Crop-spraying contractors who run and repair their own aircraft need a bare folding airframe for a four-rotor spraying drone. They fit their own motors, potted speed controllers, flight controller, pump and battery. The frame must carry these and a spray tank, ride between fields in a van, and be opened and folded by one person without tools. Knocks are common, so damaged arms and legs must be replaceable singly.

It works outdoors from 0 to 40 °C in sun, dust and spray mist, and is rinsed daily. The liquid level must be visible from outside. Packs are swapped many times a day, without tools.

A small machining and plastics shop will build it by hand. It cannot cut carbon-fibre sheet, and its moulder cannot hold metal pieces in a mould.

| Item | Target or limit |
|---|---|
| Frames a year | 300 |
| Spray liquid | 10 L |
| Frame and tank, dry, as delivered | 5.7 kg at most |
| All-up mass to land with | 27 kg, all on one side |
| Full thrust | 150 N per rotor |
| Propellers | 30 inch (762 mm) |
| Folded, without propellers | within 700 x 700 x 500 mm |
| Battery | 224 x 163 x 90 mm, 5.5 kg, 44.4 V |
| Battery and tank held | to 2.5 g |
| Current per motor | 17.5 A in hover, 69 A at full thrust |
| Motor fixing | M4 screws on 30 to 36 mm circles |
| Speed controller, one per motor | up to 65 x 48 x 20 mm |
| Filler opening | at least 55 mm |
| Clearance under all but the landing gear | at least 40 mm |
| Stands loaded on a slope of | 20° |
| Pump hose | 12 mm bore |

---

**What the frame must carry**

- Full thrust: 150 N upward at each motor.
- Liquid and battery at 2.5 g: 15.5 × 9.81 × 2.5 = 380 N on the tank.
- The battery alone: 5.5 × 9.81 × 2.5 = 135 N in any direction.
- Landing on one side: 27 × 9.81 / 2 = 132 N on each of two legs.

**Getting 30 inch propellers into a van**

1. *A square X with rotors 605 mm from the centre.* Neighbouring rotors stand 605 × √2 = 856 mm apart, which leaves 94 mm between the propeller discs. With rigid arms the frame would be about 950 mm square, so the arms must fold.

2. *The arms fold sideways, all clockwise.* Folded downward on a pin 25 mm below the tube's axis, the arm tips would hang only 16 mm above the ground, with the motors facing outward. Sideways, each outer arm turns 135° and lies along one side of the body. The folded frame is 616 mm square over the undone lock levers, and 446 mm high. Folding in mirrored pairs would need left and right joints; one direction keeps all four joints alike.

**Arms that stay straight under thrust**

3. *Carbon tube, 40 mm outside and 37 mm inside.* The moment at the outer root clamp is 150 N × 445 mm = 67 N m. With the dowel holes taken out the section modulus is about 1,460 mm³, so the nominal stress is 46 MPa. Aluminium tube of the same section would add about 0.37 kg over the four arms.

4. *Two split clamps per arm, 70 mm apart, between two plates.* The plates stand 45 mm apart, so thrust puts up to 67 N m / 45 mm = 1.5 kN between each plate and an arm. A 4 mm dowel runs through each clamp and the tube, and carries 0.74 kN at each crossing: 59 MPa in shear. A through bolt would squeeze the 1.5 mm tube wall; a dowel doesn't. The plates shut the dowels in. Carbon sheet is ruled out, so the plates are 6061 aluminium, 2.5 mm below and 2 mm above.

5. *A vertical pin on one side of the joint, a wedge claw on the other.* Thrust puts 150 × 305 mm = 46 N m on the joint. Levered on the flange edge 24 mm above the axis, that asks 1.9 kN, shared by pin and claw: 0.7 to 1 kN for the claw. A lever nut on an M6 stud presses the claw down a 12° wedge. With 0.8 N m, about 40 N at the fingertip, the claw gets 750 N. At a friction of 0.12 that becomes 750 / (tan 18.8° + 0.12) = 1.6 kN across the flanges. An over-centre latch is quicker, but loses grip as its faces wear. This claw can sink another 1.3 mm, which takes up 0.28 mm. The price is five turns per lock.

6. *The leads pass through the joint.* They run 25 mm from the pin, so folding takes 25 × 2.36 rad = 59 mm of lead. A coil in the outer tube gives 74 mm.

**A battery that cannot slide**

7. *The pack lies in a bay on top of the tank, under the body.* On top of the body it would stand higher and need an opening canopy. Only 4 mm remain between pack and bottom plate, too little for a tray and its fastenings. Friction on the tank would hold about 0.2 × 54 = 11 N. So the pack slides in from the rear against a padded stop, and a cam-buckle strap closes behind it. At 100 N in the strap, the pack is pressed on the stop with 2 × 100 × cos 27° = 178 N, more than the 135 N.

**Tank, legs and ground**

8. *A natural HDPE tank, rotationally moulded, 3.4 mm thick.* The level shows through it. Rotational moulding suits 300 a year and forms the shell and both threaded necks in one piece. Metal can't go in the mould, so brass inserts are set hot into blind bosses. The filler is 64 mm clear and tilts forward. The vent passes air both ways, since a shut tank builds pressure as it warms. A sump feeds a strainer and a shut-off valve with a 12 mm barb.

9. *Four leaning legs on two skids.* A lean of 21° gives a 476 mm track and leaves room for the tank. The legs are 16 x 12 mm carbon tube. One-skid landing gives 132 N × 135 mm = 18 N m at the socket, or 65 MPa in the tube.

**Motors, controllers and current**

10. *A milled box at each tip.* It clamps the tube, seats the motor and houses the speed controller. Openings in its roof let rotor air in, and mist with it, which potted controllers tolerate.

11. *One distribution board.* Each arm has a plug rated 45 A, 90 A peak. The main rail has no fuse, since a blown one would drop the aircraft.

**Making**

- Plates, box covers, battery stop and strap ears: laser-cut sheet, the last two bent.
- Clamps, joint halves, claws, levers, boxes, sockets, tees and brackets: milled aluminium. Claws and levers are 7075, the rest 6061.
- Pins, bushes, studs and spacers: turned.
- Canopy: vacuum-formed ASA, with draft on every wall.
- Cap and outlet nut: turned PP; at 300 a year neither warrants a mould with an unscrewing core.
- Lamp grilles: moulded polycarbonate.
- Bought: carbon tube, dowels, buckles, valve, plugs, springs and fasteners.

**Assembly and service**

1. Press nuts and studs into the bottom plate; add sockets, spacers, board and battery socket.
2. Build each arm complete with its leads, then screw it down and plug it in.
3. Fit the flight controller's tray and the top plate.
4. Fit legs, brackets, skids, battery stop and strap.
5. Lift the tank between the legs and screw it to its four brackets.
6. Fit the canopy.

A leg slides out downward, once its skid is off both legs and its own clamps and cross bolt are undone. An outer tube needs its pinch screws slackened and two rivets drilled out. Changing a whole arm means taking off the canopy and top plate, and undoing four screws under the bottom plate.

**Check against the brief**

| Target | Verdict |
|---|---|
| 300 a year | Processes suit it; not costed |
| 10 L | About 10.2 L to the filler's lip, estimated; to be tested |
| 5.7 kg | Missed: about 6.6 kg before leads, 0.1 kg of it the strap for the folded arms. Carbon plates would save about 0.4 kg. Even those would leave 0.5 kg and the leads too much, so the motor boxes, the tank and the aluminium plates, these only away from the leg sockets and arm clamps, must be made lighter before release, at some cost in stiffness. How to take 0.9 kg and the leads' mass out of them, and whether they then still carry their loads, has to be worked out; if they fall short, will the buyer take a heavier frame? |
| 27 kg on one side | To be tested; the bottom plate round the sockets is the doubt. If a strip as wide as a socket, 44 mm, took the 18 N m alone, it would see 390 MPa, against a yield of 276 MPa. How far the load spreads must be worked out first, and a doubler added if it's too little |
| 150 N thrust | To be tested. Four M5 screws per arm and plate hold 17.8 kN × 0.15 = 2.67 kN by friction, against 1.5 kN. M4 screws, stressed alike, would hold 2.67 × 8.78 / 14.2 = 1.65 kN, too little in hand where slip could work an arm loose in flight |
| 30 inch propellers | Met, 94 mm between discs |
| Folded size | Met, 616 x 616 x 446 mm |
| Folding without tools | Met; 20 lever turns in all. Only hinge friction holds a folded arm, so a 25 mm strap with a cam buckle comes with the frame, to keep the arms from swinging at whoever lifts it. It is buckled round all four before the frame is lifted, and stays in the van during flight. The way round them is 2.1 m, and the strap is 2.4 m long |
| Battery size, change without tools | Change without tools met. Fit not shown: the 1 mm clear under the pads must take up the moulded bay's tolerance, still to be settled with the moulder; thinner pads would give more |
| Hold at 2.5 g | To be tested. The ears may reach 150 MPa at a nut's edge, against a yield of 193 MPa |
| Current | Plug ratings met: 17.5 and 69 A against 45 and 90 A per arm, 70 and 276 A against 180 and 400 A at the battery; board heating to be tested |
| Motor fixing, controller | Met; 4.4 mm slots span the 30 to 36 mm circles, and the room is at least 48 mm wide over a length of 76 mm. With button-head motor screws, 2 mm of height is left over the largest controller and its plug |
| Filler | Met, 64 mm |
| Ground clearance | 45 mm unloaded, with the valve's handle down. Loaded, not shown: how far the skid foam and the full tank give must be worked out; beyond 5 mm, the handle must be shortened |
| 20° slope | Met: with the mass as high as the canopy's top it would tip at about 28° |
| 12 mm hose | Met |
| 0 to 40 °C, sun, dust, mist, rinsing | Not shown. Rinse water can stand in the motor boxes round unpotted plugs, so the covers need drain holes; the boards need a coating, and the tank UV-stabilised HDPE. The model has none of these yet |

Also open: the vent's opening pressure, and the breaking capacity of the fuses for pump and flight controller.

The model doesn't yet have the lighter motor boxes, tank and aluminium plates that are due before release. It also leaves out the strap for the folded arms, since it shows the frame opened.

design.py (build123d, millimetres) builds the pieces and their assembly, and ends with product, the parts list, where each made piece names the folder of its shop programs. Its other words: bodies: what moves as one, the first standing still; joins: how the copies of a body hold; joints: a tree, each at 0 in the pose drawn; stops: copies that meet at the end of a range; couples: gears, screws, belts and cables; followers: pushed along until they touch; cables: drawn only; order: each copy with the way it comes from, and how far; show: about six seconds of the product at work; carries: the load of its use; yearly: how many are made in a year; spec: the ratings, loads, sizes and flows of such a product; drives: what moves each axis. Part 1 of 3:

FILE: design.py
"""Folding 10 L crop-spraying quadcopter frame, as sold without drives, battery and pump."""

import functools
import math

from build123d import *


def sin(angle):
    return math.sin(math.radians(angle))


def cos(angle):
    return math.cos(math.radians(angle))


def tan(angle):
    return math.tan(math.radians(angle))


UP = (Align.CENTER, Align.CENTER, Align.MIN)
DOWN = (Align.CENTER, Align.CENTER, Align.MAX)
M3_CLEAR, M3_SEAT = 3.4, 6.5

# Layout
ARM_Z = 395
ARM_ANGLES = (45, 135, 225, 315)
ROTOR_R, FOLD_R = 605, 300
FOLD_ANGLE = 135
TUBE_D, TUBE_BORE = 40, 37
TUBE_START = 80
CLAMP_PLAY, SLIT = 0.05, 1.5
RIVET_D, RIVET_X, COLLAR_RIVET_X = 4.1, 25, -80  # a blind rivet under each sleeve clocks and keeps its tube

# Centre body
PLATE_T, TOP_PLATE_T, PLATE_GAP = 2.5, 2, 45
PLATE_SIZE, PLATE_CORNER = 288, 34
HATCH_SIZE, HATCH_CORNER = 128, 34
CLAMP_RADII, CLAMP_W, CLAMP_T, CLAMP_SPLIT = (90, 160), 58, 10, 1
BOLT_Y = 24.5
CLAMP_FOOT_Y, CLAMP_SINK, CLAMP_THREAD = 17.5, 10, 8.5
ROOT_SCREW, ROOT_CLEAR = 5, 5.5  # the screws that press each plate on the clamps' backs
DOWEL_D, DOWEL_L = 4, PLATE_GAP - 1  # one runs through each clamp and its tube, and the two plates shut it in
SPACER_D, SPACER_AT, END_THREAD = 7, (50, 134), 7
POST_AT, POST_BACK, POST_W = (138, 50), 4, 8
LEAD_AT, LEAD_HOLE, LEAD_BORE = (124, 0), 18, 14  # the way out for the pump's lead, beside the battery
FLOOR_Z, ROOF_Z = ARM_Z - PLATE_GAP / 2, ARM_Z + PLATE_GAP / 2
BELLY_Z = FLOOR_Z - PLATE_T

# Canopy
CANOPY_SIZE, CANOPY_CORNER, CANOPY_T, CANOPY_DRAFT = 300, 34, 1.5, 3
SKIRT_Z, CANOPY_Z = 368, 426
CANOPY_EDGE_R, CANOPY_CORNER_R, NOTCH_W = 6, 12, 42
PORT_W, PORT_Z, PORT_R = 50, 394, 9  # the battery's plug passes the rear skirt here
BROW_HALF, BROW_FOOT, BROW_Z, BROW_BACK = 75, 98, 441, -124
PEAK, SPINE_END, SPINE_FOOT = (20, -62, 446), (5, 136, 428), (12, 140)
VALLEY, WING_BACK, WING_FRONT, WING_CORNER, WING_FOOT = (37, 30), (139, -44), (139, -108), (111, -137), (96, -138)

# Folding joint: x along the arm from the joint face, the pin on -y, the lock on +y
SLEEVE_D, SLEEVE_L, WIRE_BORE, WIRE_LIP = 44, 48, 26, 2
FLANGE_T, FLANGE_H, FLANGE_R, FLANGE_BLEND, FLANGE_BACK = 5, 48, 8, 1.5, 16
BLOCK_L, SIDE_BLEND, SMALL_BLEND = 10, 5.5, 3.2
PIVOT_Y, POST_H, KNUCKLE_R, KNUCKLE_H, KNUCKLE_PLAY = -25, 40, 6, 26, 0.2
LUG_Y, LUG_H, LUG_END, PINCH_X = 28.5, 12, 29, (35, 43)
SAW_D, SAW_Y, SAW_END = 32, 34, 27
RELIEF_X, RELIEF_D = 17.5, 5  # the slit ends in a round hole
PIN_D, PIN_PLAY, PIN_HEAD, PIN_SLOT = 5, 0.05, 8, 1.5
PIN_THREAD, PIN_PITCH, PIN_TAIL, PIN_DRAW = 4, 0.7, 7.5, 0.5  # the nut draws the pin's head down on the knuckle
PIN_FLAT, PIN_FLAT_L, SET_SCREW, SET_SCREW_Z = 0.5, 5, (3, 6), 17  # a set screw on a flat of its head keeps the pin from turning in its nut
PIN_FLAT_X = PIN_FLAT - (PIN_HEAD - PIN_PLAY) / 2
CONE_WASHER = (9, 4.3, 1.1)  # DIN 6796 M4, a flat ring as high as it is when tightened
BUSH_D, BUSH_PRESS, BUSH_L, BUSH_FLANGE, BUSH_FLANGE_T = 7, 0.03, 9, 10, 1
THRUST_Z = KNUCKLE_H / 2 + BUSH_FLANGE_T
FORK_BOTTOM, FORK_TOP = -THRUST_Z, THRUST_Z + 0.3
TONGUE_H, TONGUE_L, TONGUE_Y, TONGUE_PLAY = 6, 2.5, (16.5, 25), 0.2

# Lock: a lever nut drives a claw down, and lifts it again. The claw hooks square behind the fixed ear and climbs a wedge on the moving one.
EAR_H, HOOK_Y, EAR_Y, WEDGE_FOOT, WEDGE_ANGLE = 20, 28, 29.7, 22.2, 12
HOOK_LEAD, CLAW_LEAD, CLAW_RESERVE = 1.5, 0.5, 1.3  # lead-ins, and how far the claw can still sink
LOCK_X, LOCK_D, LOCK_PITCH, LOCK_TURNS = 4.5, 6, 1, 5
LOCK_LIFT = LOCK_PITCH * LOCK_TURNS
CLAW_X, CLAW_W, CLAW_EDGE = (-15, 17), 22, 1.5
CLAW_Y, CLAW_ROOF, CLAW_ROOT_R = (WEDGE_FOOT + CLAW_RESERVE, 37.5), 31.2, 0.5
CLAW_BORE, RING_ROOM = 9.4, 11.5
STUD_Y, STUD_SLOT, STUD_FOOT, STUD_COLLAR, STUD_RELIEF = 26.2, 12, 9, (8.5, 1.5), (4.6, 1.5)  # diameters and lengths
DISC_SPRING = (18, 9.2, 1.2)  # DIN 2093 A 18, 1.4 high when free; a flat ring as high as it is under 750 N
LEVER_D, LEVER_HUB, LEVER_L, LEVER_W, LEVER_RISE, LEVER_T = 12, 6.5, 23, 5, 9.5, 3
LEVER_Y = CLAW_Y[1] + DISC_SPRING[2]
LEVER_NECK, LEVER_NECK_L, LEVER_WELL, LEVER_FLOOR = 9, 9.3, 7.6, 1
RING, RING_GROOVE, RING_PLAY = (10.4, 8.4, 0.8), 0.9, 0.3  # the snap ring by which the lever lifts the claw
RING_Y = CLAW_ROOF - RING_PLAY - RING[2]
NOTCHES, NOTCH_D, NOTCH_DEPTH, NOTCH_END = 8, 3, 0.45, -2.5  # the detent's notches round the lever's neck
PLUNGER_D, PLUNGER_L, PLUNGER_SINK, BALL_D, BALL_STROKE = 4, 9, 4.5, 2.5, 0.8
PLUNGER_Y, BALL_X = (CLAW_ROOF + CLAW_Y[1]) / 2, LOCK_X - LEVER_NECK / 2 + NOTCH_DEPTH - BALL_D / 2
STUD_TOP = LEVER_Y + LEVER_FLOOR + LOCK_LIFT
STOP_WASHER = (7, 3.2, 0.5)

# Motor box: x along the arm from the rotor's axis
BOX_X, BOX_W, BOX_Z = (-58, 47), 60, (-18, 22)
BOX_CORNERS, BOX_WALL, BOX_ROOF = (6, 13), 3, 5.5
COLLAR_L, COLLAR_DEPTH, COLLAR_SCREWS, COLLAR_LUG_END, COLLAR_SAW_END = 40, 38, (-93, -78), -73, -72
HUB_HOLE, HUB_D, RIB_W, BAY_DEPTH, BAY_X, BAY_W, BAY_R = 20, 27, 4, 3.5, (-44, 30), 52, 2.2
MOTOR_PCD, MOTOR_SLOT, MOTOR_BOSS = (30, 36), 4.4, 9  # M4 motor screws
WIRE_SLOT_X, WIRE_SLOT, ESC_HOLES = 37, (18, 7), (-37, 17)
FINS, FIN_PITCH, FIN_GROOVE, FIN_DEPTH, FIN_RUNS, FIN_SAW = 7, 4.5, 2, 0.8, ((-45, -14), (2, 28)), 25
ROOM_X, BOX_BLEND, WINDOW_W = (-44, 27, 36), 8.5, 30
COVER_T, COVER_INSET, COVER_SCREWS = 1.5, 1, ((-51, 24), (35.5, 21.5))
GRILLE_W, GRILLE_T, GRILLE_SLOTS, GRILLE_SLOT, GRILLE_PITCH = 33, 1.6, 6, (17.5, 2.4), 4.6
LAMP_STAND, LAMP_SCREW_Y, LAMP_SOCKET_Y, LAMP_BOARD = 5, 11.5, -8, (29, 30, 2)
BOX_MID = sum(BOX_Z) / 2
LAMP_Z = -1

# Landing gear: z up the leg, x outboard
TRACK, LEG_Y, LEG_LEAN = 476, 65, 21
LEG_D, LEG_BORE, LEG_SLEEVE = 16, 12, 21
SKID_L, FOAM_D, FOAM_L, FOAM_END = 480, 34, 155, 247
SKID_Z = FOAM_D / 2
LEG_SPAN = (BELLY_Z - SKID_Z) / cos(LEG_LEAN)
LEG_TOP_X = TRACK / 2 - LEG_SPAN * sin(LEG_LEAN)
LEG_LUG, LEG_LUG_W, LEG_PINCH = 17, 12, 13
SOCKET_X, SOCKET_W, SOCKET_BASE, SOCKET_L, SOCKET_SEAT = (-19, 17), 44, 12, 42, 7
SOCKET_SCREWS, SOCKET_GRIP, SOCKET_PINCH, SOCKET_SAW_END = [(x, y) for x in (-9, 12) for y in (-16.5, 16.5)], 5, 34, 27
CROSS_Z, CROSS_SEAT, CROSS_HOLE = 19, 10, 3.1  # a bolt through socket and leg
CLINCH_NUT = (6.3, 1.5, 4.2, 0.9)  # diameter and height of its body and of its shank
TEE_D, TEE_L, TEE_H, TEE_SEAT, TEE_RIB, TEE_WAIST, TEE_SCREWS = 22, 36, 38, 10, 28, 25, (13.5, 21)
TEE_SKID_BORE, TEE_LEG_BORE = LEG_D + 0.02, LEG_D + 0.2  # the slit closes on the skid first, then on the leg
BRACKET_Z, BRACKET_H, BRACKET_PAD, BRACKET_WING, BRACKET_T, BRACKET_HOLE = 266, 18, 11, 26, 5, 19
FOAM_GRIP = 0.6

# Tank, 10.2 L to the filler's lip: each face is a point on it and the way it looks; those that look sideways stand on both sides
TANK_T, TANK_R = 3.4, 7
TANK_TOP, TANK_BAY, BAY_HALF = 281, 276, 83  # the bay takes a 12-cell pack 163 wide and 90 high
SUMP_Y, SUMP_Z = 35, 110
SHOULDER_X = TRACK / 2 - (TANK_TOP - SKID_Z) * tan(LEG_LEAN) - BRACKET_PAD / cos(LEG_LEAN)
TANK_FACES = [
    ((0, 0, TANK_TOP), (0, 0, 1)),
    ((SHOULDER_X, 0, TANK_TOP), (cos(LEG_LEAN), 0, sin(LEG_LEAN))),
    ((137, 0, 240), (cos(1), 0, sin(1))),
    ((128, -LEG_Y, 273), (1, -0.11, 1)),
    ((0, -88, TANK_TOP), (0, -sin(12), cos(12))),
    ((0, -190, 260), (0, -sin(45), cos(45))),
    ((0, -214, 236), (0, -cos(2), sin(2))),
    ((0, 175, TANK_TOP), (0, sin(45), cos(45))),
    ((0, 214, 242), (0, cos(2), sin(2))),
    ((137, -214, 223), (0.31, -0.35, -1)),
    ((137, 214, 214), (0.31, 0.47, -1)),
    ((0, 0, SUMP_Z), (0, 0, -1)),
]
BAY_FACES = [((0, 0, TANK_BAY), (0, 0, -1)), ((BAY_HALF, 0, TANK_BAY), (sin(30), 0, -cos(30)))]
WELL_EDGE, WELL_BACK, WELL_FLARE = (44, -200, 220), -124, 24
NOSE_R, NOSE_BACK, NOSE_UNDER = 60, 10, ((0, -220, 206), (0, -sin(14), -cos(14)))
NECK_TILT = 16
NECK = Plane((0, -174, 244), x_dir=(1, 0, 0), z_dir=(0, -sin(NECK_TILT), cos(NECK_TILT)))
SPOUT = Plane((0, SUMP_Y, SUMP_Z), x_dir=(1, 0, 0), z_dir=(0, 0, -1))
NECK_D, NECK_BORE, SPOUT_D, SPOUT_BORE, NECK_H, NECK_RIM = 76, 64, 32, 20, 17, 2
THREAD_PITCH, THREAD_DEPTH, THREAD_TIP, THREAD_FLANK, THREAD_START, THREAD_TURNS = 5, 2, 1, 30, 3.2, 2  # moulded on both necks
THREAD_PLAY, GROOVE_TIP, RUN_OUT, GASKET_SEAT, CAP_TURNS = 0.8, 1.2, 4, 1.5, 3
BAY_INSERTS = [(s * x, y, z) for s in (-1, 1) for x, y, z in ((77, -67, TANK_BAY), (77, 0, TANK_BAY), (77, 67, TANK_BAY), (43, -87, TANK_BAY), (43, 87, TANK_BAY), (99, 0, TANK_TOP))]
SHOULDER_INSERTS = [(s * 112, y, TANK_TOP) for s in (-1, 1) for y in (-LEG_Y, LEG_Y)]
SMALL_INSERT, LARGE_INSERT = (4, 7, 8), (5, 10, 14)
FLUTES, FLUTE_D, FLUTE_DEPTH, FLUTE_L = 60, 3, 0.7, 14
CAP_D, CAP_DEPTH, CAP_T, CAP_RIM, CAP_RIM_H, CAP_R = 90, 16, 2.5, 7, 0.6, 2.5
CAP_DIMPLE = (21, 0.4)
VENT_AT, VENT_D, VENT_BORE = (28, 5), 5, 3
VENT_GROOVES, VENT_GROOVE_W, VENT_GROOVE_DEPTH = 3, 1, 0.4  # they lead the tank's pressure under the vent's head
GASKET_T, CAP_SEAL, OUTLET_SEAL = 3, 2, 2.6  # free, and as each is squeezed
CAP_GASKET, OUTLET_GASKET = (NECK_D + 1, NECK_BORE - 1), (SPOUT_D + 1, SPOUT_BORE - 1)  # each is 0.2 tight in its seat
OUTLET_D, OUTLET_H, OUTLET_DEPTH, OUTLET_CONE, OUTLET_FLATS = 50, 27, 14, 6, 46
STRAINER_D, STRAINER_RIM, STRAINER_SEAT = 16, 26, 1.5
G14, G14_PITCH = 13.16, 1.337  # G1/4 port
OUTLET_Z = SUMP_Z - NECK_H - OUTLET_SEAL + OUTLET_DEPTH - OUTLET_H
VALVE_SIZE, VALVE_BORE, VALVE_PLUG, VALVE_STEM = 18, 8, 14, 11
VALVE_WASHER, VALVE_SEAL = (18, 13.2, 1.5), 1.2  # G1/4 sealing washer, and as it is squeezed

# Battery hold: the pack slides into the tank's bay from the rear, and a buckled strap draws it against a padded stop under the bottom plate.
# The bay's ramps and the leg sockets keep it sideways, and two pads over it keep it down between the ramps.
PACK_FRONT, PACK_L, PACK_R = -96, 224, 5  # the buyer's 12-cell 16 Ah pack, 224 x 163 x 90
ANGLE_T, ANGLE_R, ANGLE_FOOT, ANGLE_HOLE_X, ANGLE_CORNER = 3, 4, 24, 16, 3  # the stop and the strap's two ears are bent alike
ANGLE_STUD, ANGLE_CLEAR = (4, 12), 4.5
BATTERY_STOP = (120, 26, 90)  # width, depth and the pitch of its studs
STRAP_EAR, STRAP_EAR_AT, STRAP_SLOT = (26, 47, 14), (BAY_HALF + 1.5, 105), (10, 27, 1)
PAD, PAD_X, PAD_DROP = (15, 120, 3), 30, 16.5
STRAP_W, STRAP_T, STRAP_DROP, STRAP_LEAN, STRAP_LAP_X, STRAP_TAIL = 25, 1.2, 26.5, 27, 45, 60
BUCKLE, BUCKLE_CHEEK, BUCKLE_WEB, BUCKLE_BAR_X, BUCKLE_BAR_D = (40, 14, 30), 2, (18, 3), 14, 4
CAM_AT, CAM_PIN, CAM_HUB, CAM_NOSE, CAM_BITE, CAM_THUMB, CAM_SWING = (11, 10.5), 3, 7, 3, 0.2, (21, 2), 25
PACK_REAR = PACK_FRONT + PACK_L
BUCKLE_BAR = (BUCKLE_BAR_X, STRAP_T + BUCKLE_BAR_D / 2)
STRAP_BAR = (STRAP_EAR[0] - STRAP_SLOT[0]) / 2

# Electrics: x along the first arm
BOARD_SIZE, BOARD_R, BOARD_T, BOARD_HOLES, BOARD_STAND = 90, 5, 1.6, 78, 15
DAMPER_STUD, DAMPER_NUT = 6, 4
PILLAR_H, DAMPER_D, DAMPER_H, DECK_T, DECK_WAIST = 12, 8, 8, 2.5, 54
XT90_AT, XT90_PINS, XT90, XT90_REACH, XT90_GRIP, XT90_NOSE = 30, 10.9, (20.8, 10.2), (2.5, 24.6), 12, 10
XH_AT, SERVICE_AT, XT30, XT30_PINS = (39, 19.5), (39.5, -20.5), (10.2, 5.2, 9), 5  # all lie outside the deck, under the hatch
BATTERY_PADS, BATTERY_HOLE, RING_LUG = 20, 6.4, (13, 1.5, 8, 28)  # a lug's palm, its thickness, its barrel and its reach
LUG_SPACER = (14, BATTERY_HOLE, 3)  # it keeps a lug and its lead off the board's copper and pins
TERMINAL_WASHER = (14, 6.4, 1.6)  # DIN 6796 M6, a flat ring as high as it is when tightened
INLET, INLET_POLES, INLET_EARS, INLET_EAR_T = (42, 32, 17), 22, 26, 3
POWER_WIRE, SIGNAL_WIRE, BATTERY_WIRE, CONDUIT = 4.2, 1.5, 8.5, 13  # 12, 24 and 6 AWG
SIGNAL_Y = 9  # the thin leads pass the root dowels here
XH_PITCH, PLUG_GRIP = 2.5, 0.04
CONDUIT_X, COIL_X, COIL_R, COIL_TURNS, LOOM_D = (-18, 88), (100, 216), 12, 2, 10  # from the joint face
BOARD_Z = FLOOR_Z + BOARD_STAND
BOARD_TOP = BOARD_Z + BOARD_T
DECK_Z = BOARD_TOP + PILLAR_H + DAMPER_H


def four(x, y):
    """A point and its three mirror images."""
    return [(x, y), (-x, y), (-x, -y), (x, -y)]


def both_sides(points):
    """An outline from its half on +y."""
    return [*points, *((x, -y) for x, y in reversed(points))]


def octagon(size, corner, radius):
    with BuildSketch() as outline:
        Rectangle(size, size)
        chamfer(outline.vertices(), corner)
        fillet(outline.vertices(), radius)
    return outline.sketch


def on_circle(sketch, radius):
    """The corners of a sketch that lie on a circle about its origin, its seam left out."""
    return [v for v in sketch.vertices() if abs(math.hypot(v.X, v.Y) - radius) < 1e-3 and abs(v.Y) > 1e-3]


def flat_sided(faces, inset=0):
    """The body within these faces, each moved in by inset."""
    with BuildPart() as body:
        Box(1200, 1200, 1200)
        for (x, y, z), (a, b, c) in faces:
            for side in (1, -1) if a else (1,):
                way = Vector(side * a, b, c).normalized()
                split(bisect_by=Plane(Vector(side * x, y, z) - way * inset, z_dir=way), keep=Keep.BOTTOM)
    return body.part


def creases(body, hollow):
    """The sharp outside edges of a body, or its hollow ones."""
    beside = {}
    for face in body.faces():
        for edge in face.edges():
            beside.setdefault(edge, []).append(face)
    found = []
    for edge, faces in beside.items():
        if len(faces) == 2:
            a, b = (face.normal_at(edge @ 0.5) for face in faces)
            if a.dot(b) < 0.999 and body.is_inside(edge @ 0.5 + (a - b).normalized() * 0.3) == hollow:
                found.append(edge)
    return found


# ---------------------------------------------------------------- centre body

def turned(x, y, angle):
    return x * cos(angle) - y * sin(angle), x * sin(angle) + y * cos(angle)


ROOT_SCREWS = [turned(r, side * CLAMP_FOOT_Y, angle) for angle in ARM_ANGLES for r in CLAMP_RADII for side in (-1, 1)]
STAND_HOLES = four(*SPACER_AT) + four(*POST_AT)
SOCKET_HOLES = [(side * (LEG_TOP_X + x), side * (leg + y)) for side in (1, -1) for leg in (-LEG_Y, LEG_Y) for x, y in SOCKET_SCREWS]
INLET_Y = (PLATE_SIZE - INLET[1]) / 2
INLET_HOLES = [(side * INLET_EARS, INLET_Y) for side in (-1, 1)]
PILLARS = [turned(BOARD_HOLES / 2, BOARD_HOLES / 2, angle) for angle in ARM_ANGLES]
STOP_PLACE = Pos(0, PACK_FRONT - PAD[2], BELLY_Z) * Rot(0, 0, -90)
STRAP_EARS = [Pos(side * STRAP_EAR_AT[0], STRAP_EAR_AT[1], BELLY_Z) * Rot(0, 0, turn) for side, turn in ((1, 0), (-1, 180))]
STUD_HOLES = [tuple((place * Pos(ANGLE_HOLE_X, side * pitch / 2)).position)[:2]
              for place, (_, _, pitch) in zip([STOP_PLACE, *STRAP_EARS], (BATTERY_STOP, STRAP_EAR, STRAP_EAR)) for side in (-1, 1)]


def make_bottom_plate():
    with BuildPart() as plate:
        extrude(octagon(PLATE_SIZE, PLATE_CORNER, 10), PLATE_T)
        with Locations(*ROOT_SCREWS):
            Hole(ROOT_CLEAR / 2)
        with Locations(*STAND_HOLES, *PILLARS, *INLET_HOLES):
            Hole(M3_CLEAR / 2)
        with Locations(*SOCKET_HOLES):
            Hole(CLINCH_NUT[2] / 2)
        with Locations(*STUD_HOLES):
            Hole(ANGLE_STUD[0] / 2)
        with Locations(LEAD_AT):
            Hole(LEAD_HOLE / 2)
    return plate.part


def make_top_plate():
    with BuildPart() as plate:
        extrude(octagon(PLATE_SIZE, PLATE_CORNER, 10), TOP_PLATE_T)
        extrude(octagon(HATCH_SIZE, HATCH_CORNER, 10), TOP_PLATE_T, mode=Mode.SUBTRACT)
        with Locations(*ROOT_SCREWS):
            Hole(ROOT_CLEAR / 2)
        with Locations(*STAND_HOLES):
            Hole(M3_CLEAR / 2)
    return plate.part


CLAMP_BACK = Plane((0, PLATE_GAP / 2, 0), x_dir=(1, 0, 0), z_dir=(0, 1, 0))


def make_root_clamp():
    """Half a clamp, about the tube's axis z. Each half holds one screw's head and the other's thread; a plate is screwed to its back."""
    with BuildPart() as clamp:
        with BuildSketch():
            with Locations((0, CLAMP_SPLIT / 2)):
                Rectangle(CLAMP_W, (PLATE_GAP - CLAMP_SPLIT) / 2, align=(Align.CENTER, Align.MIN))
            Circle(TUBE_D / 2, mode=Mode.SUBTRACT)
        extrude(amount=CLAMP_T / 2, both=True)
        with Locations(CLAMP_BACK):
            with Locations((BOLT_Y, 0)):
                CounterBoreHole(M3_CLEAR / 2, 3, CLAMP_SINK)
            with Locations((-CLAMP_FOOT_Y, 0), (CLAMP_FOOT_Y, 0)):
                Hole(ROOT_SCREW / 2, END_THREAD)
            Hole(DOWEL_D / 2)
        with Locations(Plane.XZ.offset(-CLAMP_SPLIT / 2)), Locations((-BOLT_Y, 0)):
            Hole(1.5, CLAMP_THREAD)
    return clamp.part


def make_spacer():
    with BuildPart() as spacer:
        Cylinder(SPACER_D / 2, PLATE_GAP)
        chamfer(spacer.edges().filter_by(GeomType.CIRCLE), 0.3)
        with Locations((0, 0, -PLATE_GAP / 2), (0, 0, PLATE_GAP / 2)):
            Hole(1.5, END_THREAD)
    return spacer.part


def skirt(z):
    """How far the inside of the canopy's wall stands from the centre at this height."""
    return CANOPY_SIZE / 2 - (z - SKIRT_Z) * tan(CANOPY_DRAFT) - CANOPY_T


POST_FACE = Plane((skirt(ARM_Z) - POST_AT[0], 0, 0), x_dir=(0, 1, 0), z_dir=(cos(CANOPY_DRAFT), 0, sin(CANOPY_DRAFT)))


def make_canopy_post():
    """A spacer whose outer face leans as the canopy's wall does."""
    with BuildPart() as post:
        with BuildSketch(Plane.XZ):
            Polygon((-POST_BACK, -PLATE_GAP / 2), (skirt(FLOOR_Z) - POST_AT[0], -PLATE_GAP / 2), (skirt(ROOF_Z) - POST_AT[0], PLATE_GAP / 2), (-POST_BACK, PLATE_GAP / 2), align=None)
        extrude(amount=POST_W / 2, both=True)
        with Locations((0, 0, -PLATE_GAP / 2), (0, 0, PLATE_GAP / 2)):
            Hole(1.5, END_THREAD)
        with Locations(POST_FACE):
            Hole(1.5)
    return post.part


def canopy_crest(inset):
    """The Y-shaped crest: a spine to the rear, a wing to each front corner."""
    brow = (BROW_HALF - 1, BROW_BACK - 1 + inset / 3, BROW_Z)
    base = [(x, y, CANOPY_Z) for x, y in (SPINE_FOOT, VALLEY, WING_BACK, WING_FRONT)] + [(x, y + inset / 3, CANOPY_Z) for x, y in (WING_CORNER, WING_FOOT)]
    foot, valley, back, front, corner, toe = base
    across = lambda p: (-p[0], *p[1:])
    half = [(SPINE_END, foot, PEAK), (foot, valley, PEAK), (valley, back, PEAK), (back, front, PEAK), (front, brow, PEAK), (front, corner, brow), (corner, toe, brow)]
    middle = [(foot, SPINE_END), (SPINE_END, PEAK), (PEAK, brow), (brow, toe)]
    base += map(across, base[::-1])
    sunk = [(x, y, z - 1) for x, y, z in base]
    roots = [(base[k - 1], base[k], sunk[k], sunk[k - 1]) for k in range(len(base))]
    facets = [*half, *([across(p) for p in facet] for facet in half), *((a, b, across(b), across(a)) for a, b in middle), *roots, sunk]
    return Solid(Shell([Face(Wire.make_polygon([(x, y, z - inset) for x, y, z in facet])) for facet in facets]))


def canopy_body(inset=0, below=0):
    """The canopy as a solid, its skin moved in by inset and its skirt made longer by below."""
    inward = inset - below * tan(CANOPY_DRAFT)
    brow_run = (BROW_FOOT - BROW_HALF) / (BROW_Z - CANOPY_Z)
    with BuildPart() as body:
        outline = octagon(CANOPY_SIZE - 2 * inward, CANOPY_CORNER - 2 * inward * (1 - sin(45)), CANOPY_CORNER_R - inward)
        extrude(Plane.XY.offset(SKIRT_Z - below) * outline, CANOPY_Z - SKIRT_Z + below - inset, taper=CANOPY_DRAFT)
        fillet(body.faces().sort_by(Axis.Z)[-1].edges(), CANOPY_EDGE_R - inset)
        add(canopy_crest(inset))
        with BuildPart() as brow:
            with BuildSketch(Plane.XZ.offset(-BROW_BACK)):
                Polygon(*[(side * x, z - inset) for side, x, z in ((-1, BROW_FOOT + 8 * brow_run, CANOPY_Z - 8), (1, BROW_FOOT + 8 * brow_run, CANOPY_Z - 8), (1, BROW_HALF, BROW_Z), (-1, BROW_HALF, BROW_Z))], align=None)
            extrude(amount=CANOPY_SIZE / 2)
            split(bisect_by=Plane((0, inset - CANOPY_SIZE / 2, SKIRT_Z), z_dir=(0, cos(CANOPY_DRAFT), -sin(CANOPY_DRAFT))))
            fillet(brow.faces().sort_by(Axis.Y)[0].edges().sort_by(Axis.Z)[1:], CANOPY_EDGE_R - inset)
    return body.part


POSTS = [Pos(x, y, ARM_Z) * Rot(0, 0, 0 if x > 0 else 180) for x, y in four(*POST_AT)]
CANOPY_SCREWS = [post * POST_FACE.location * Pos(0, 0, CANOPY_T) for post in POSTS]


def make_canopy():
    outside, inside = canopy_body(), canopy_body(CANOPY_T, 1)
    with BuildPart() as canopy:
        add(outside)
        add(inside, mode=Mode.SUBTRACT)
        for angle in ARM_ANGLES[:2]:
            with BuildSketch(Plane((0, 0, SKIRT_Z), x_dir=(0, 0, 1), z_dir=(cos(angle), sin(angle), 0))):
                SlotCenterToCenter(2 * (ARM_Z - SKIRT_Z), NOTCH_W)
            extrude(amount=CANOPY_SIZE, both=True, mode=Mode.SUBTRACT)
        with BuildSketch(Plane.XZ), Locations((0, SKIRT_Z)):
            RectangleRounded(PORT_W, 2 * (PORT_Z - SKIRT_Z), PORT_R)
        extrude(amount=-CANOPY_SIZE, mode=Mode.SUBTRACT)
        with Locations(*CANOPY_SCREWS):
            Hole(2, 2 * CANOPY_T)
    return canopy.part


def make_deck():
    """The flight controller's tray, waisted to leave the plugs free."""
    with BuildPart() as deck:
        with BuildSketch() as outline:
            Rectangle(DECK_WAIST, DECK_WAIST)
            for angle in (45, 135):
                SlotCenterToCenter(BOARD_HOLES / sin(45), 12, rotation=angle)
            fillet([v for v in outline.vertices() if abs(max(abs(v.X), abs(v.Y)) - DECK_WAIST / 2) < 1e-3], 5)
            with GridLocations(BOARD_HOLES, BOARD_HOLES, 2, 2):
                Circle(M3_CLEAR / 2, mode=Mode.SUBTRACT)
        extrude(amount=DECK_T)
    return deck.part


# ---------------------------------------------------------------- battery hold

def plate_angle(width, depth, pitch):
    """Its foot lies under z = 0 and runs toward +x; its leg hangs down, with the face toward the pack at x = 0."""
    with BuildPart() as angle:
        with BuildSketch(Plane.XZ) as section:
            Polygon((0, 0), (0, -depth), (ANGLE_T, -depth), (ANGLE_T, -ANGLE_T), (ANGLE_FOOT, -ANGLE_T), (ANGLE_FOOT, 0), align=None)
            fillet(section.vertices().sort_by_distance((ANGLE_T, -ANGLE_T, 0))[0], ANGLE_R)
            fillet(section.vertices().sort_by_distance((0, 0, 0))[0], ANGLE_R + ANGLE_T)
        extrude(amount=width / 2, both=True)
        fillet(angle.edges().filter_by(Axis.Z).group_by(Axis.X)[-1] + angle.edges().filter_by(Axis.X).group_by(Axis.Z)[0], ANGLE_CORNER)
        with Locations((ANGLE_HOLE_X, 0, 0)), GridLocations(0, pitch, 1, 2):
            Hole(ANGLE_CLEAR / 2)
    return angle.part


def make_battery_stop():
    return plate_angle(*BATTERY_STOP)


def make_strap_ear():
    """It stands beside the pack's way in; the strap is sewn round the bar behind its slot."""
    angle = plate_angle(*STRAP_EAR)
    with BuildPart() as ear:
        add(angle)
        with BuildSketch(Plane.YZ), Locations((0, -STRAP_DROP)):
            RectangleRounded(*STRAP_SLOT)
        extrude(amount=ANGLE_T, mode=Mode.SUBTRACT)
    return ear.part


def make_bay_pad():
    with BuildPart() as pad:
        Box(*PAD, align=DOWN)
    return pad.part


def sewn_end(lap_x):
    """A strap's eye round its ear's bar, and its two layers, box-stitched, round the pack's corner as far as lap_x. The pack's rear face is y = 0."""
    x, y = STRAP_EAR_AT[0] + ANGLE_T / 2, STRAP_EAR_AT[1] + STRAP_EAR[0] / 2 - PACK_REAR
    with BuildSketch() as end:
        with BuildLine():
            FilletPolyline((x, y), (x - (STRAP_T - y) * tan(STRAP_LEAN), STRAP_T), (lap_x, STRAP_T), radius=PACK_R + STRAP_T)
        trace(line_width=2 * STRAP_T)
        with Locations((x, y - STRAP_BAR / 2)):
            RectangleRounded(ANGLE_T + 2 * STRAP_T, STRAP_BAR + 2 * STRAP_T, STRAP_T)
            Rectangle(ANGLE_T, STRAP_BAR, mode=Mode.SUBTRACT)
    return end.sketch


def make_buckle_strap():
    """The short strap, with a second eye round the buckle's bar."""
    end = sewn_end(BUCKLE_BAR_X)
    with BuildPart() as strap:
        with BuildSketch():
            add(end)
            with Locations(BUCKLE_BAR):
                Circle(BUCKLE_BAR_D / 2 + STRAP_T)
                Circle(BUCKLE_BAR_D / 2, mode=Mode.SUBTRACT)
        extrude(amount=STRAP_W / 2, both=True)
    return strap.part


def make_tongue_strap():
    """As it lies on a pack: it turns round the buckle's other bar, under the cam, and is pulled tight by its tail, whose end is cut hot."""
    end = sewn_end(STRAP_LAP_X)
    with BuildPart() as strap:
        with BuildSketch():
            with Locations(BUCKLE_BAR):
                for width, mode in ((BUCKLE_BAR_D + 2 * STRAP_T, Mode.ADD), (BUCKLE_BAR_D, Mode.SUBTRACT)):
                    Circle(width / 2, mode=mode)
                    Rectangle(STRAP_TAIL, width, align=(Align.MIN, Align.CENTER), mode=mode)
            add(end)
        extrude(amount=STRAP_W / 2, both=True)
    return strap.part


def make_buckle_frame():
    """Its back lies on y = 0, and the strap runs along x."""
    length, height, width = BUCKLE
    with BuildPart() as frame:
        with BuildSketch():
            RectangleRounded(length, height, 3, align=(Align.CENTER, Align.MIN))
        extrude(amount=width / 2, both=True)
        Box(length, 2 * height, width - 2 * BUCKLE_CHEEK, mode=Mode.SUBTRACT)
        with BuildSketch():
            Rectangle(*BUCKLE_WEB, align=(Align.CENTER, Align.MIN))
            with Locations(BUCKLE_BAR, (-BUCKLE_BAR_X, BUCKLE_BAR[1])):
                Circle(BUCKLE_BAR_D / 2)
            with Locations(CAM_AT):
                Circle(CAM_PIN / 2)
        extrude(amount=width / 2, both=True)
    return frame.part


def make_buckle_cam():
    """In the frame's coordinates: the strap's pull draws its nose tighter, and a thumb on its plate lifts it."""
    with BuildPart() as cam:
        with BuildSketch():
            with Locations((BUCKLE_BAR_X, BUCKLE_BAR_D + 2 * STRAP_T - CAM_BITE + CAM_NOSE / 2)):
                Circle(CAM_NOSE / 2)
            with Locations(CAM_AT):
                Circle(CAM_HUB / 2)
                with Locations((0, CAM_HUB / 2)):
                    Rectangle(*CAM_THUMB, align=Align.MAX)
                Circle(CAM_PIN / 2 + 0.05, mode=Mode.SUBTRACT)
        extrude(amount=BUCKLE[2] / 2 - BUCKLE_CHEEK - 0.2, both=True)
    return cam.part


# ---------------------------------------------------------------- arms

def tube(outside, bore, length):
    with BuildPart() as piece:
        Cylinder(outside / 2, length, align=UP)
        Hole(bore / 2)
    return piece.part


INNER_TUBE_L = FOLD_R - BLOCK_L - TUBE_START
OUTER_TUBE_L = ROTOR_R + BOX_X[0] - COLLAR_L + COLLAR_DEPTH - FOLD_R - BLOCK_L
LEG_L = LEG_SPAN - TEE_SEAT - SOCKET_SEAT


def arm_tube(length, rivets, dowels=()):
    """Along z, its underside toward +x; the holes are drilled in one jig, and those for the dowels are reamed in line."""
    with BuildPart() as piece:
        add(tube(TUBE_D, TUBE_BORE, length))
        with Locations(Plane.YZ.offset(TUBE_D / 2)):
            with Locations(*[(0, z) for z in rivets]):
                Hole(RIVET_D / 2, TUBE_D / 4)
            for z in dowels:
                with Locations((0, z)):
                    Hole(DOWEL_D / 2)
    return piece.part


def make_inner_tube():
    return arm_tube(INNER_TUBE_L, [FOLD_R - RIVET_X - TUBE_START], [r - TUBE_START for r in CLAMP_RADII])


def make_outer_tube():
    return arm_tube(OUTER_TUBE_L, [RIVET_X - BLOCK_L, ROTOR_R + COLLAR_RIVET_X - FOLD_R - BLOCK_L])


def lugged(diameter, lugs, blend):
    """A sleeve's outline with lugs (how far out, to either side, and how wide) blended into it."""
    with BuildSketch() as outline:
        Circle(diameter / 2)
        for reach, width in lugs:
            with Locations((reach / 2, 0)):
                Rectangle(abs(reach), width)
        fillet(on_circle(outline, diameter / 2), blend)
    return outline.sketch


def hinge_half(way, ear, knuckle):
    """What both halves share: flange, blocks, and a slit sleeve that runs toward way * x."""
    flange, block = flange_outline(ear, knuckle), lugged(SLEEVE_D, [(EAR_Y + 1, EAR_H), (PIVOT_Y - KNUCKLE_R, knuckle)], SIDE_BLEND)
    with BuildPart() as half:
        with BuildSketch(Plane.YZ):
            Rectangle(2 * FLANGE_H, 2 * FLANGE_H)
        extrude(amount=way * FLANGE_T)
        extrude(Plane.YZ * block, way * BLOCK_L)
        fillet([e for e in half.edges().filter_by_position(Axis.X, way * FLANGE_T, way * FLANGE_T) if e.center().length < FLANGE_H * 0.9], FLANGE_BLEND)
        extrude(Plane.YZ * flange, way * BLOCK_L, mode=Mode.INTERSECT)
        extrude(Plane.YZ.offset(way * BLOCK_L) * lugged(SLEEVE_D, [(LUG_Y, LUG_H)], SIDE_BLEND), way * (SLEEVE_L - BLOCK_L))
        with Locations((way * (BLOCK_L + LUG_END) / 2, WEDGE_FOOT, 0)):
            Box(LUG_END - BLOCK_L, LUG_H, FLANGE_H, align=(Align.CENTER, Align.MIN, Align.CENTER), mode=Mode.SUBTRACT)
        with Locations(Plane((way * SLEEVE_L, 0, 0), z_dir=(way, 0, 0))):
            CounterSinkHole((TUBE_D + CLAMP_PLAY) / 2, (TUBE_D + CLAMP_PLAY) / 2 + 0.5, SLEEVE_L - BLOCK_L, 90)
        with Locations(Plane.YZ):
            Hole(WIRE_BORE / 2)
        fillet([e for e in half.edges().filter_by(GeomType.CIRCLE).filter_by_position(Axis.X, 0, 0) if abs(e.radius - WIRE_BORE / 2) < 1e-3], WIRE_LIP)
        with BuildSketch():
            with Locations((way * (SAW_END + SLEEVE_L / 2), SAW_Y)):
                SlotCenterToCenter(SLEEVE_L, SAW_D)
        extrude(amount=SLIT / 2, both=True, mode=Mode.SUBTRACT)
        with Locations(Plane((way * RELIEF_X, WEDGE_FOOT, 0), z_dir=(0, 1, 0))):
            Hole(RELIEF_D / 2, RELIEF_D)
        with Locations((way * RIVET_X, 0, -SLEEVE_D / 2)):
            Hole(RIVET_D / 2, RIVET_D)
        add([Pos(way * x, BOLT_Y, LUG_H / 2) * pinch_hole(LUG_H) for x in PINCH_X], mode=Mode.SUBTRACT)
    return half.part


def pinch_hole(lug):
    """The way of an M3 pinch screw, from its seat: spot face, clearance to the slit, thread beyond."""
    with BuildPart() as hole:
        Cylinder(M3_SEAT / 2, 2 * lug, align=UP)
        Cylinder(M3_CLEAR / 2, lug / 2, align=DOWN)
        Cylinder(1.5, 2 * lug, align=DOWN)
    return hole.part


def flange_outline(ear, knuckle):
    """A flange seen along the arm, with the lock's ear and a knuckle of this height."""
    with BuildSketch() as outline:
        Polygon(*both_sides([(ear, EAR_H / 2), (SLEEVE_D / 2, EAR_H / 2), (SLEEVE_D / 2, FLANGE_H / 2), (-FLANGE_BACK, FLANGE_H / 2)]), align=None)
        with Locations((PIVOT_Y - KNUCKLE_R, 0)):
            Rectangle(-PIVOT_Y, knuckle, align=(Align.MIN, Align.CENTER))
        at = lambda y, z: [v for v in outline.vertices() if abs(v.X - y) < 1e-3 and abs(abs(v.Y) - z) < 1e-3]
        fillet(at(SLEEVE_D / 2, FLANGE_H / 2), FLANGE_R)
        fillet(at(SLEEVE_D / 2, EAR_H / 2), SMALL_BLEND - 0.1)
        fillet(at(-FLANGE_BACK, knuckle / 2), SMALL_BLEND)
        fillet(at(-FLANGE_BACK, FLANGE_H / 2), min(SMALL_BLEND, (FLANGE_H - knuckle) / 2 - SMALL_BLEND - 0.1))
    return outline.sketch


def make_fixed_half():
    sleeve = hinge_half(-1, HOOK_Y, POST_H)
    with BuildPart() as half:
        add(sleeve)
        with Locations((0, PIVOT_Y, 0)):
            Cylinder(KNUCKLE_R, POST_H)
        # the room between the fork's cheeks; its floor is the folded stop
        with BuildSketch(Plane.YZ.offset(-KNUCKLE_R - KNUCKLE_PLAY)):
            with Locations((PIVOT_Y, (FORK_TOP + FORK_BOTTOM) / 2)):
                RectangleRounded(2 * (KNUCKLE_R + SMALL_BLEND) + 1, FORK_TOP - FORK_BOTTOM, SMALL_BLEND)
        extrude(amount=3 * KNUCKLE_R, mode=Mode.SUBTRACT)
        with Locations((0, PIVOT_Y, POST_H / 2)):
            CounterBoreHole(PIN_D / 2, PIN_HEAD / 2, POST_H / 2)
        with Locations(Plane((-BLOCK_L, PIVOT_Y, SET_SCREW_Z), z_dir=(-1, 0, 0))):
            Hole(SET_SCREW[0] / 2, BLOCK_L)
        # the lead-in for the claw's hook; unless the arm is home, the ear's top stops the claw within a turn
        with BuildSketch():
            Polygon((-BLOCK_L, HOOK_Y - HOOK_LEAD), (HOOK_LEAD - BLOCK_L, HOOK_Y), (-BLOCK_L, HOOK_Y), align=None)
        extrude(amount=FLANGE_H / 2, both=True, mode=Mode.SUBTRACT)
        # the groove for the tongue
        Box(TONGUE_L + 0.5, LUG_Y, TONGUE_H + TONGUE_PLAY, align=(Align.MAX, Align.MIN, Align.CENTER), mode=Mode.SUBTRACT)
    return half.part


# The knuckle's flank meets the outer edge of the fork's floor when the arm is folded.
STOP_EDGE = (-KNUCKLE_R - KNUCKLE_PLAY, -KNUCKLE_R)
FLANK_ANGLE = math.degrees(math.atan2(STOP_EDGE[1], STOP_EDGE[0]) - math.acos(KNUCKLE_R / math.hypot(*STOP_EDGE))) + FOLD_ANGLE


def flank(run):
    """A point of the knuckle's flank, this far along it."""
    x, y = turned(KNUCKLE_R, run, FLANK_ANGLE)
    return x, PIVOT_Y + y


def wedge(y):
    """How far from the joint face the wedge lies at this height."""
    return BLOCK_L - (y - WEDGE_FOOT) * tan(WEDGE_ANGLE)


def make_moving_half():
    sleeve = hinge_half(1, EAR_Y, KNUCKLE_H)
    with BuildPart() as half:
        add(sleeve)
        with BuildSketch() as scrap:
            run = (-WEDGE_FOOT - flank(0)[1]) / cos(FLANK_ANGLE)
            Polygon((0, PIVOT_Y), (0, 2 * PIVOT_Y), (SLEEVE_L, 2 * PIVOT_Y), (SLEEVE_L, -WEDGE_FOOT), flank(run), flank(0), align=None)
            fillet(scrap.vertices().sort_by_distance((*flank(run), 0))[0], SIDE_BLEND)
        extrude(amount=FLANGE_H / 2, both=True, mode=Mode.SUBTRACT)
        with Locations((0, PIVOT_Y, 0)):
            Cylinder(KNUCKLE_R, KNUCKLE_H)
            Hole(BUSH_D / 2)
        with BuildSketch(Plane.YZ):
            with Locations((sum(TONGUE_Y) / 2, 0)):
                RectangleRounded(TONGUE_Y[1] - TONGUE_Y[0], TONGUE_H, 1.5)
        extrude(amount=-TONGUE_L)
        chamfer(half.faces().filter_by(Plane.YZ).filter_by_position(Axis.X, -TONGUE_L, -TONGUE_L).edges(), 0.5)
        # the wedge that the claw draws on
        with BuildSketch():
            Polygon((BLOCK_L, WEDGE_FOOT), (BLOCK_L, EAR_Y), (wedge(EAR_Y), EAR_Y), align=None)
        extrude(amount=FLANGE_H / 2, both=True, mode=Mode.SUBTRACT)
        # the stud's seat
        with Locations(Plane((LOCK_X, STUD_Y, 0), x_dir=(0, 0, 1), z_dir=(0, 1, 0))):
            Box(STUD_SLOT, 2 * BLOCK_L, EAR_Y, align=UP, mode=Mode.SUBTRACT)
            Hole(LOCK_D / 2, STUD_Y)
    return half.part

def make_hinge_pin():
    """A stepped pin; z = 0 lies at the tube's height. Its head runs in the upper cheek and bears on the upper bush."""
    top = POST_H / 2
    with BuildPart() as pin:
        with Locations((0, 0, top)):
            Cylinder((PIN_HEAD - PIN_PLAY) / 2, top - THRUST_Z, align=DOWN)
            Cylinder((PIN_D - PIN_PLAY) / 2, POST_H - PIN_DRAW, align=DOWN)
            Cylinder(PIN_THREAD / 2, POST_H + PIN_TAIL, align=DOWN)
        for z in (THRUST_Z, PIN_DRAW - top):
            chamfer(pin.edges().filter_by(GeomType.CIRCLE).filter_by_position(Axis.Z, z, z).sort_by(SortBy.RADIUS)[-1], 0.3)
        with Locations((0, 0, top)):
            Box(PIN_HEAD, PIN_SLOT, PIN_SLOT, align=DOWN, mode=Mode.SUBTRACT)
        with Locations((PIN_FLAT_X, 0, top)):
            Box(PIN_HEAD, PIN_HEAD, PIN_FLAT_L, align=(Align.MAX, Align.CENTER, Align.MAX), mode=Mode.SUBTRACT)
    return pin.part


def make_bush():
    with BuildPart() as bush:
        Cylinder(BUSH_FLANGE / 2, BUSH_FLANGE_T, align=UP)
        Cylinder((BUSH_D + BUSH_PRESS) / 2, BUSH_L, align=DOWN)
        chamfer(bush.edges().sort_by(Axis.Z)[0], 0.4)
        Hole(PIN_D / 2)
    return bush.part


def make_claw():
    """In the joint's coordinates: one leg hooks behind the fixed ear, the other bears on the wedge."""
    tips, back = CLAW_Y
    with BuildPart() as claw:
        with BuildSketch(Plane.XZ.offset(-tips)):
            with Locations((sum(CLAW_X) / 2, 0)):
                RectangleRounded(CLAW_X[1] - CLAW_X[0], CLAW_W, 3)
        extrude(amount=tips - back)
        chamfer(claw.faces().sort_by(Axis.Y)[-1].edges(), CLAW_EDGE)
        with BuildSketch() as channel:
            Polygon((-BLOCK_L - CLAW_LEAD, tips), (wedge(tips), tips), (wedge(CLAW_ROOF), CLAW_ROOF), (-BLOCK_L, CLAW_ROOF), (-BLOCK_L, tips + CLAW_LEAD), align=None)
            fillet(channel.vertices().group_by(Axis.Y)[-1], CLAW_ROOT_R)
        extrude(amount=CLAW_W, both=True, mode=Mode.SUBTRACT)
        with Locations(Plane((LOCK_X, tips, 0), z_dir=(0, -1, 0))):
            CounterBoreHole(CLAW_BORE / 2, RING_ROOM / 2, CLAW_ROOF - tips)
        with Locations(Plane((CLAW_X[0], PLUNGER_Y, 0), z_dir=(-1, 0, 0))):
            CounterBoreHole(PLUNGER_D / 2, PLUNGER_SINK / 2, PLUNGER_SINK, LOCK_X - CLAW_X[0])
    return claw.part


NOTCH_CIRCLE = LEVER_NECK / 2 - NOTCH_DEPTH + NOTCH_D / 2


def make_lock_lever():
    """A nut with one horn, about the stud's axis z; its notched neck turns in the claw."""
    root, bend, tip = LEVER_D / 2 + 3, LEVER_D / 2 + 7, LEVER_L - LEVER_T / 2
    with BuildPart() as lever:
        extrude(lugged(LEVER_D, [(LEVER_L, LEVER_W)], SMALL_BLEND), LEVER_RISE)
        with BuildSketch(Plane.XZ) as side:
            Polygon((-LEVER_D, 0), (root, 0), (LEVER_L, LEVER_RISE - LEVER_T), (LEVER_L, LEVER_RISE), (tip - 1, LEVER_RISE), (bend, LEVER_HUB), (-LEVER_D, LEVER_HUB), align=None)
            fillet([v for v in side.vertices() if abs(v.X - bend) < 1e-3], 8)
            fillet([v for v in side.vertices() if v.X > tip], 1.2)
        extrude(amount=LEVER_D, both=True, mode=Mode.INTERSECT)
        Cylinder(LEVER_NECK / 2, LEVER_NECK_L, align=DOWN)
        with Locations((0, 0, NOTCH_END)), PolarLocations(NOTCH_CIRCLE, NOTCHES):
            Cylinder(NOTCH_D / 2, LEVER_NECK_L, align=DOWN, mode=Mode.SUBTRACT)
        add(Pos(0, 0, RING_Y - LEVER_Y) * tube(LEVER_D, RING[1], RING_GROOVE), mode=Mode.SUBTRACT)
        with Locations((0, 0, LEVER_HUB)):
            CounterBoreHole(LOCK_D / 2, LEVER_WELL / 2, LEVER_HUB - LEVER_FLOOR)
    return lever.part


def make_lock_stud():
    """z = 0 is the collar's face, which is tightened on the ear; the stop screw goes into its top."""
    (collar, collar_t), (relief, relief_l), top = STUD_COLLAR, STUD_RELIEF, STUD_TOP - STUD_Y
    with BuildPart() as stud:
        with BuildSketch(Plane.XZ) as section:
            Polygon((0, -STUD_FOOT), (LOCK_D / 2, -STUD_FOOT), (LOCK_D / 2, -relief_l), (relief / 2, -relief_l), (relief / 2, 0), (collar / 2, 0), (collar / 2, collar_t),
                    (relief / 2, collar_t), (relief / 2, collar_t + relief_l), (LOCK_D / 2, collar_t + relief_l), (LOCK_D / 2, top), (0, top), align=None)
            chamfer([v for v in section.vertices() if v.X > 0 and not -STUD_FOOT + 1 < v.Y < top - 1], 0.5)
        revolve()
        with Locations((0, 0, top)):
            Hole(1.5, END_THREAD)
    return stud.part


def box_outline(inset=0):
    (back, front), (small, large), half = BOX_X, BOX_CORNERS, BOX_W / 2
    with BuildSketch() as outline:
        Polygon(*both_sides([(front, half - large), (front - large, half), (back + small, half), (back, half - small)]), align=None)
        if inset:
            offset(amount=-inset)
    return outline.sketch


def box_room():
    """The room for the speed controller, open toward the grille."""
    back, half, window = BOX_X[0] + BOX_WALL, BOX_W / 2 - BOX_WALL, WINDOW_W / 2
    with BuildSketch() as room:
        Polygon(*both_sides([(BOX_X[1] + WINDOW_W, window), (ROOM_X[2], window), (ROOM_X[1], half), (ROOM_X[0], half), (back, window + 1)]), align=None)
        fillet([v for v in room.vertices() if v.X < BOX_X[1]], BOX_BLEND)
    return room.sketch


def motor_slots(width):
    with BuildSketch() as slots:
        with PolarLocations(sum(MOTOR_PCD) / 4, 4, 45):
            SlotCenterToCenter((MOTOR_PCD[1] - MOTOR_PCD[0]) / 2, width)
    return slots.sketch


def box_bays():
    """The four pockets between the hub's ribs: those fore and aft, and those at the sides."""
    with BuildSketch() as bays:
        with Locations((sum(BAY_X) / 2, 0)):
            Rectangle(BAY_X[1] - BAY_X[0], BAY_W)
        Circle(HUB_D / 2, mode=Mode.SUBTRACT)
        with PolarLocations(0, 4, 45):
            Polygon(*both_sides([(BOX_W, RIB_W / 2), (MOTOR_PCD[1] / 2 + 10, RIB_W / 2), (MOTOR_PCD[1] / 2 + 2, MOTOR_BOSS / 2), (0, MOTOR_BOSS / 2)]), align=None, mode=Mode.SUBTRACT)
        offset(amount=-BAY_R, kind=Kind.INTERSECTION)
        offset(amount=BAY_R)
    return [f for f in bays.faces() if abs(f.center().Y) < 1], [f for f in bays.faces() if abs(f.center().Y) > 1]


FIN_HEIGHTS = [BOX_MID + FIN_PITCH * (k - (FINS - 1) / 2) for k in range(FINS)]
COVER_HOLES = [(x, side * y) for x, y in COVER_SCREWS for side in (-1, 1)]
COLLAR_HOLES = [(x, side * BOLT_Y) for x in COLLAR_SCREWS for side in (-1, 1)]
COLLAR_END = BOX_X[0] - COLLAR_L


def make_motor_box():
    ends, sides = box_bays()
    with BuildPart() as box:
        extrude(Plane.YZ.offset(BOX_X[0]) * lugged(SLEEVE_D, [(LUG_Y, LUG_H), (-LUG_Y, LUG_H)], BOX_BLEND), -COLLAR_L)
        with BuildSketch() as waist:
            for side in (-1, 1):
                Polygon(*[(x, side * y) for x, y in ((COLLAR_LUG_END, BOX_W + 2), (COLLAR_LUG_END, WEDGE_FOOT), (BOX_X[0] - BOX_W / 2 + BOX_CORNERS[0] + WEDGE_FOOT, WEDGE_FOOT), (BOX_X[0] + BOX_W / 2 + BOX_CORNERS[0] + 2, BOX_W + 2))][::-side], align=None)
            fillet([v for v in waist.vertices() if abs(v.Y) < BOX_W], SIDE_BLEND)
        extrude(amount=SLEEVE_D, both=True, mode=Mode.SUBTRACT)
        extrude(Plane.XY.offset(BOX_Z[0]) * box_outline(), BOX_Z[1] - BOX_Z[0], dir=(0, 0, 1))
        extrude(Plane.XY.offset(BOX_Z[0]) * box_room(), BOX_Z[1] - BOX_Z[0] - BOX_ROOF, dir=(0, 0, 1), mode=Mode.SUBTRACT)
        # collar: bore, slits and pinch screws
        with Locations(Plane((COLLAR_END, 0, 0), z_dir=(-1, 0, 0))):
            CounterSinkHole((TUBE_D + CLAMP_PLAY) / 2, (TUBE_D + CLAMP_PLAY) / 2 + 0.5, COLLAR_DEPTH, 90)
            Hole(WIRE_BORE / 2, COLLAR_L + 2 * BOX_WALL)
        with BuildSketch():
            with Locations(*[(COLLAR_SAW_END - COLLAR_L / 2, side * SAW_Y) for side in (-1, 1)]):
                SlotCenterToCenter(COLLAR_L, SAW_D)
        extrude(amount=SLIT / 2, both=True, mode=Mode.SUBTRACT)
        add([Pos(x, y, LUG_H / 2) * pinch_hole(LUG_H) for x, y in COLLAR_HOLES], mode=Mode.SUBTRACT)
        with Locations((COLLAR_RIVET_X, 0, -SLEEVE_D / 2)):
            Hole(RIVET_D / 2, RIVET_D)
        # motor seat
        top = Plane.XY.offset(BOX_Z[1])
        extrude([top * f for f in ends], BAY_DEPTH, dir=(0, 0, -1), mode=Mode.SUBTRACT)
        with BuildSketch(top):
            add(sides)
            Circle(HUB_HOLE / 2)
            add(motor_slots(MOTOR_SLOT))
            with Locations((WIRE_SLOT_X, 0)):
                SlotOverall(*WIRE_SLOT, rotation=90)
            with Locations(ESC_HOLES, (ESC_HOLES[0], -ESC_HOLES[1])):
                Circle(M3_CLEAR / 2)
        extrude(amount=-BOX_ROOF, mode=Mode.SUBTRACT)
        # cooling grooves
        with BuildSketch(*[Plane.XY.offset(z) for z in FIN_HEIGHTS]):
            for start, end in FIN_RUNS:
                with Locations(*[((start + end) / 2, side * ((BOX_W + FIN_SAW) / 2 - FIN_DEPTH)) for side in (-1, 1)]):
                    SlotCenterToCenter(end - start, FIN_SAW)
        extrude(amount=FIN_GROOVE / 2, both=True, mode=Mode.SUBTRACT)
        with Locations(*[(x, y, BOX_Z[0]) for x, y in COVER_HOLES]):
            Hole(1.5, END_THREAD)
    return box.part


def make_box_cover():
    with BuildPart() as cover:
        with BuildSketch() as outline:
            add(box_outline(COVER_INSET))
            fillet(outline.vertices(), 3)
            with Locations(*COVER_HOLES):
                Circle(M3_CLEAR / 2, mode=Mode.SUBTRACT)
        extrude(amount=COVER_T, dir=(0, 0, 1))
    return cover.part


LAMP_HOLES = [(side * LAMP_SCREW_Y, LAMP_Z - BOX_MID) for side in (-1, 1)]


def make_grille():
    """z = 0 is the face that is bonded to the box; the lamp board stands behind it on two bosses."""
    with BuildPart() as grille:
        with BuildSketch():
            RectangleRounded(GRILLE_W, BOX_Z[1] - BOX_Z[0], 1.5)
            with GridLocations(0, GRILLE_PITCH, 1, GRILLE_SLOTS):
                SlotOverall(*GRILLE_SLOT, mode=Mode.SUBTRACT)
        extrude(amount=GRILLE_T, taper=2)
        with BuildSketch():
            with Locations(*[(side * (WINDOW_W / 2 - 0.8), LAMP_Z - BOX_MID) for side in (-1, 1)]):
                Rectangle(1.3, LAMP_BOARD[1])
        extrude(amount=-2.5, taper=1)
        with Locations(*LAMP_HOLES):
            Cone(2.3, 2.4, LAMP_STAND, align=DOWN)
        with Locations(*[(x, y, -LAMP_STAND) for x, y in LAMP_HOLES]):
            Hole(0.95, LAMP_STAND + 0.5)
    return grille.part


def make_lamp_board():
    with BuildPart() as board:
        with BuildSketch():
            RectangleRounded(*LAMP_BOARD)
            with GridLocations(2 * LAMP_SCREW_Y, 0, 2, 1):
                Circle(1.1, mode=Mode.SUBTRACT)
        extrude(amount=BOARD_T)
    return board.part


def make_power_board():
    with BuildPart() as board:
        with BuildSketch():
            RectangleRounded(BOARD_SIZE, BOARD_SIZE, BOARD_R)
            with GridLocations(BOARD_HOLES, BOARD_HOLES, 2, 2):
                Circle(1.6, mode=Mode.SUBTRACT)
            with PolarLocations(BATTERY_PADS / 2, 2, -ARM_ANGLES[0]):
                Circle(BATTERY_HOLE / 2, mode=Mode.SUBTRACT)
            with PolarLocations(XT90_AT, 4), GridLocations(0, XT90_PINS, 1, 2):
                Circle(1.9, mode=Mode.SUBTRACT)
            with PolarLocations(0, 2), Locations(SERVICE_AT), GridLocations(0, XT30_PINS, 1, 2):
                Circle(1.35, mode=Mode.SUBTRACT)
        extrude(amount=BOARD_T)
    return board.part


# ---------------------------------------------------------------- landing gear

def make_leg():
    with BuildPart() as leg:
        add(tube(LEG_D, LEG_BORE, LEG_L))
        with Locations(Plane.XZ), Locations((0, LEG_L + SOCKET_SEAT - CROSS_Z)):
            Hole(CROSS_HOLE / 2)
    return leg.part


def make_skid():
    return tube(LEG_D, LEG_BORE, SKID_L)


def make_skid_foam():
    return tube(FOAM_D, LEG_D - FOAM_GRIP, FOAM_L)


SOCKET_FACE = Plane((0, 0, 0), x_dir=(cos(LEG_LEAN), 0, -sin(LEG_LEAN)), z_dir=(sin(LEG_LEAN), 0, cos(LEG_LEAN)))
LEG_PINCH_SEAT = Pos(LEG_PINCH, -LEG_LUG_W / 2, 0) * Rot(90, 0, 0)
CROSS_SEATS = [Pos(0, side * CROSS_SEAT, -CROSS_Z) * Rot(-90 * side, 0, 0) for side in (-1, 1)]
LEG_SAW_X = LEG_D / 2 - 2 + SAW_D / 2
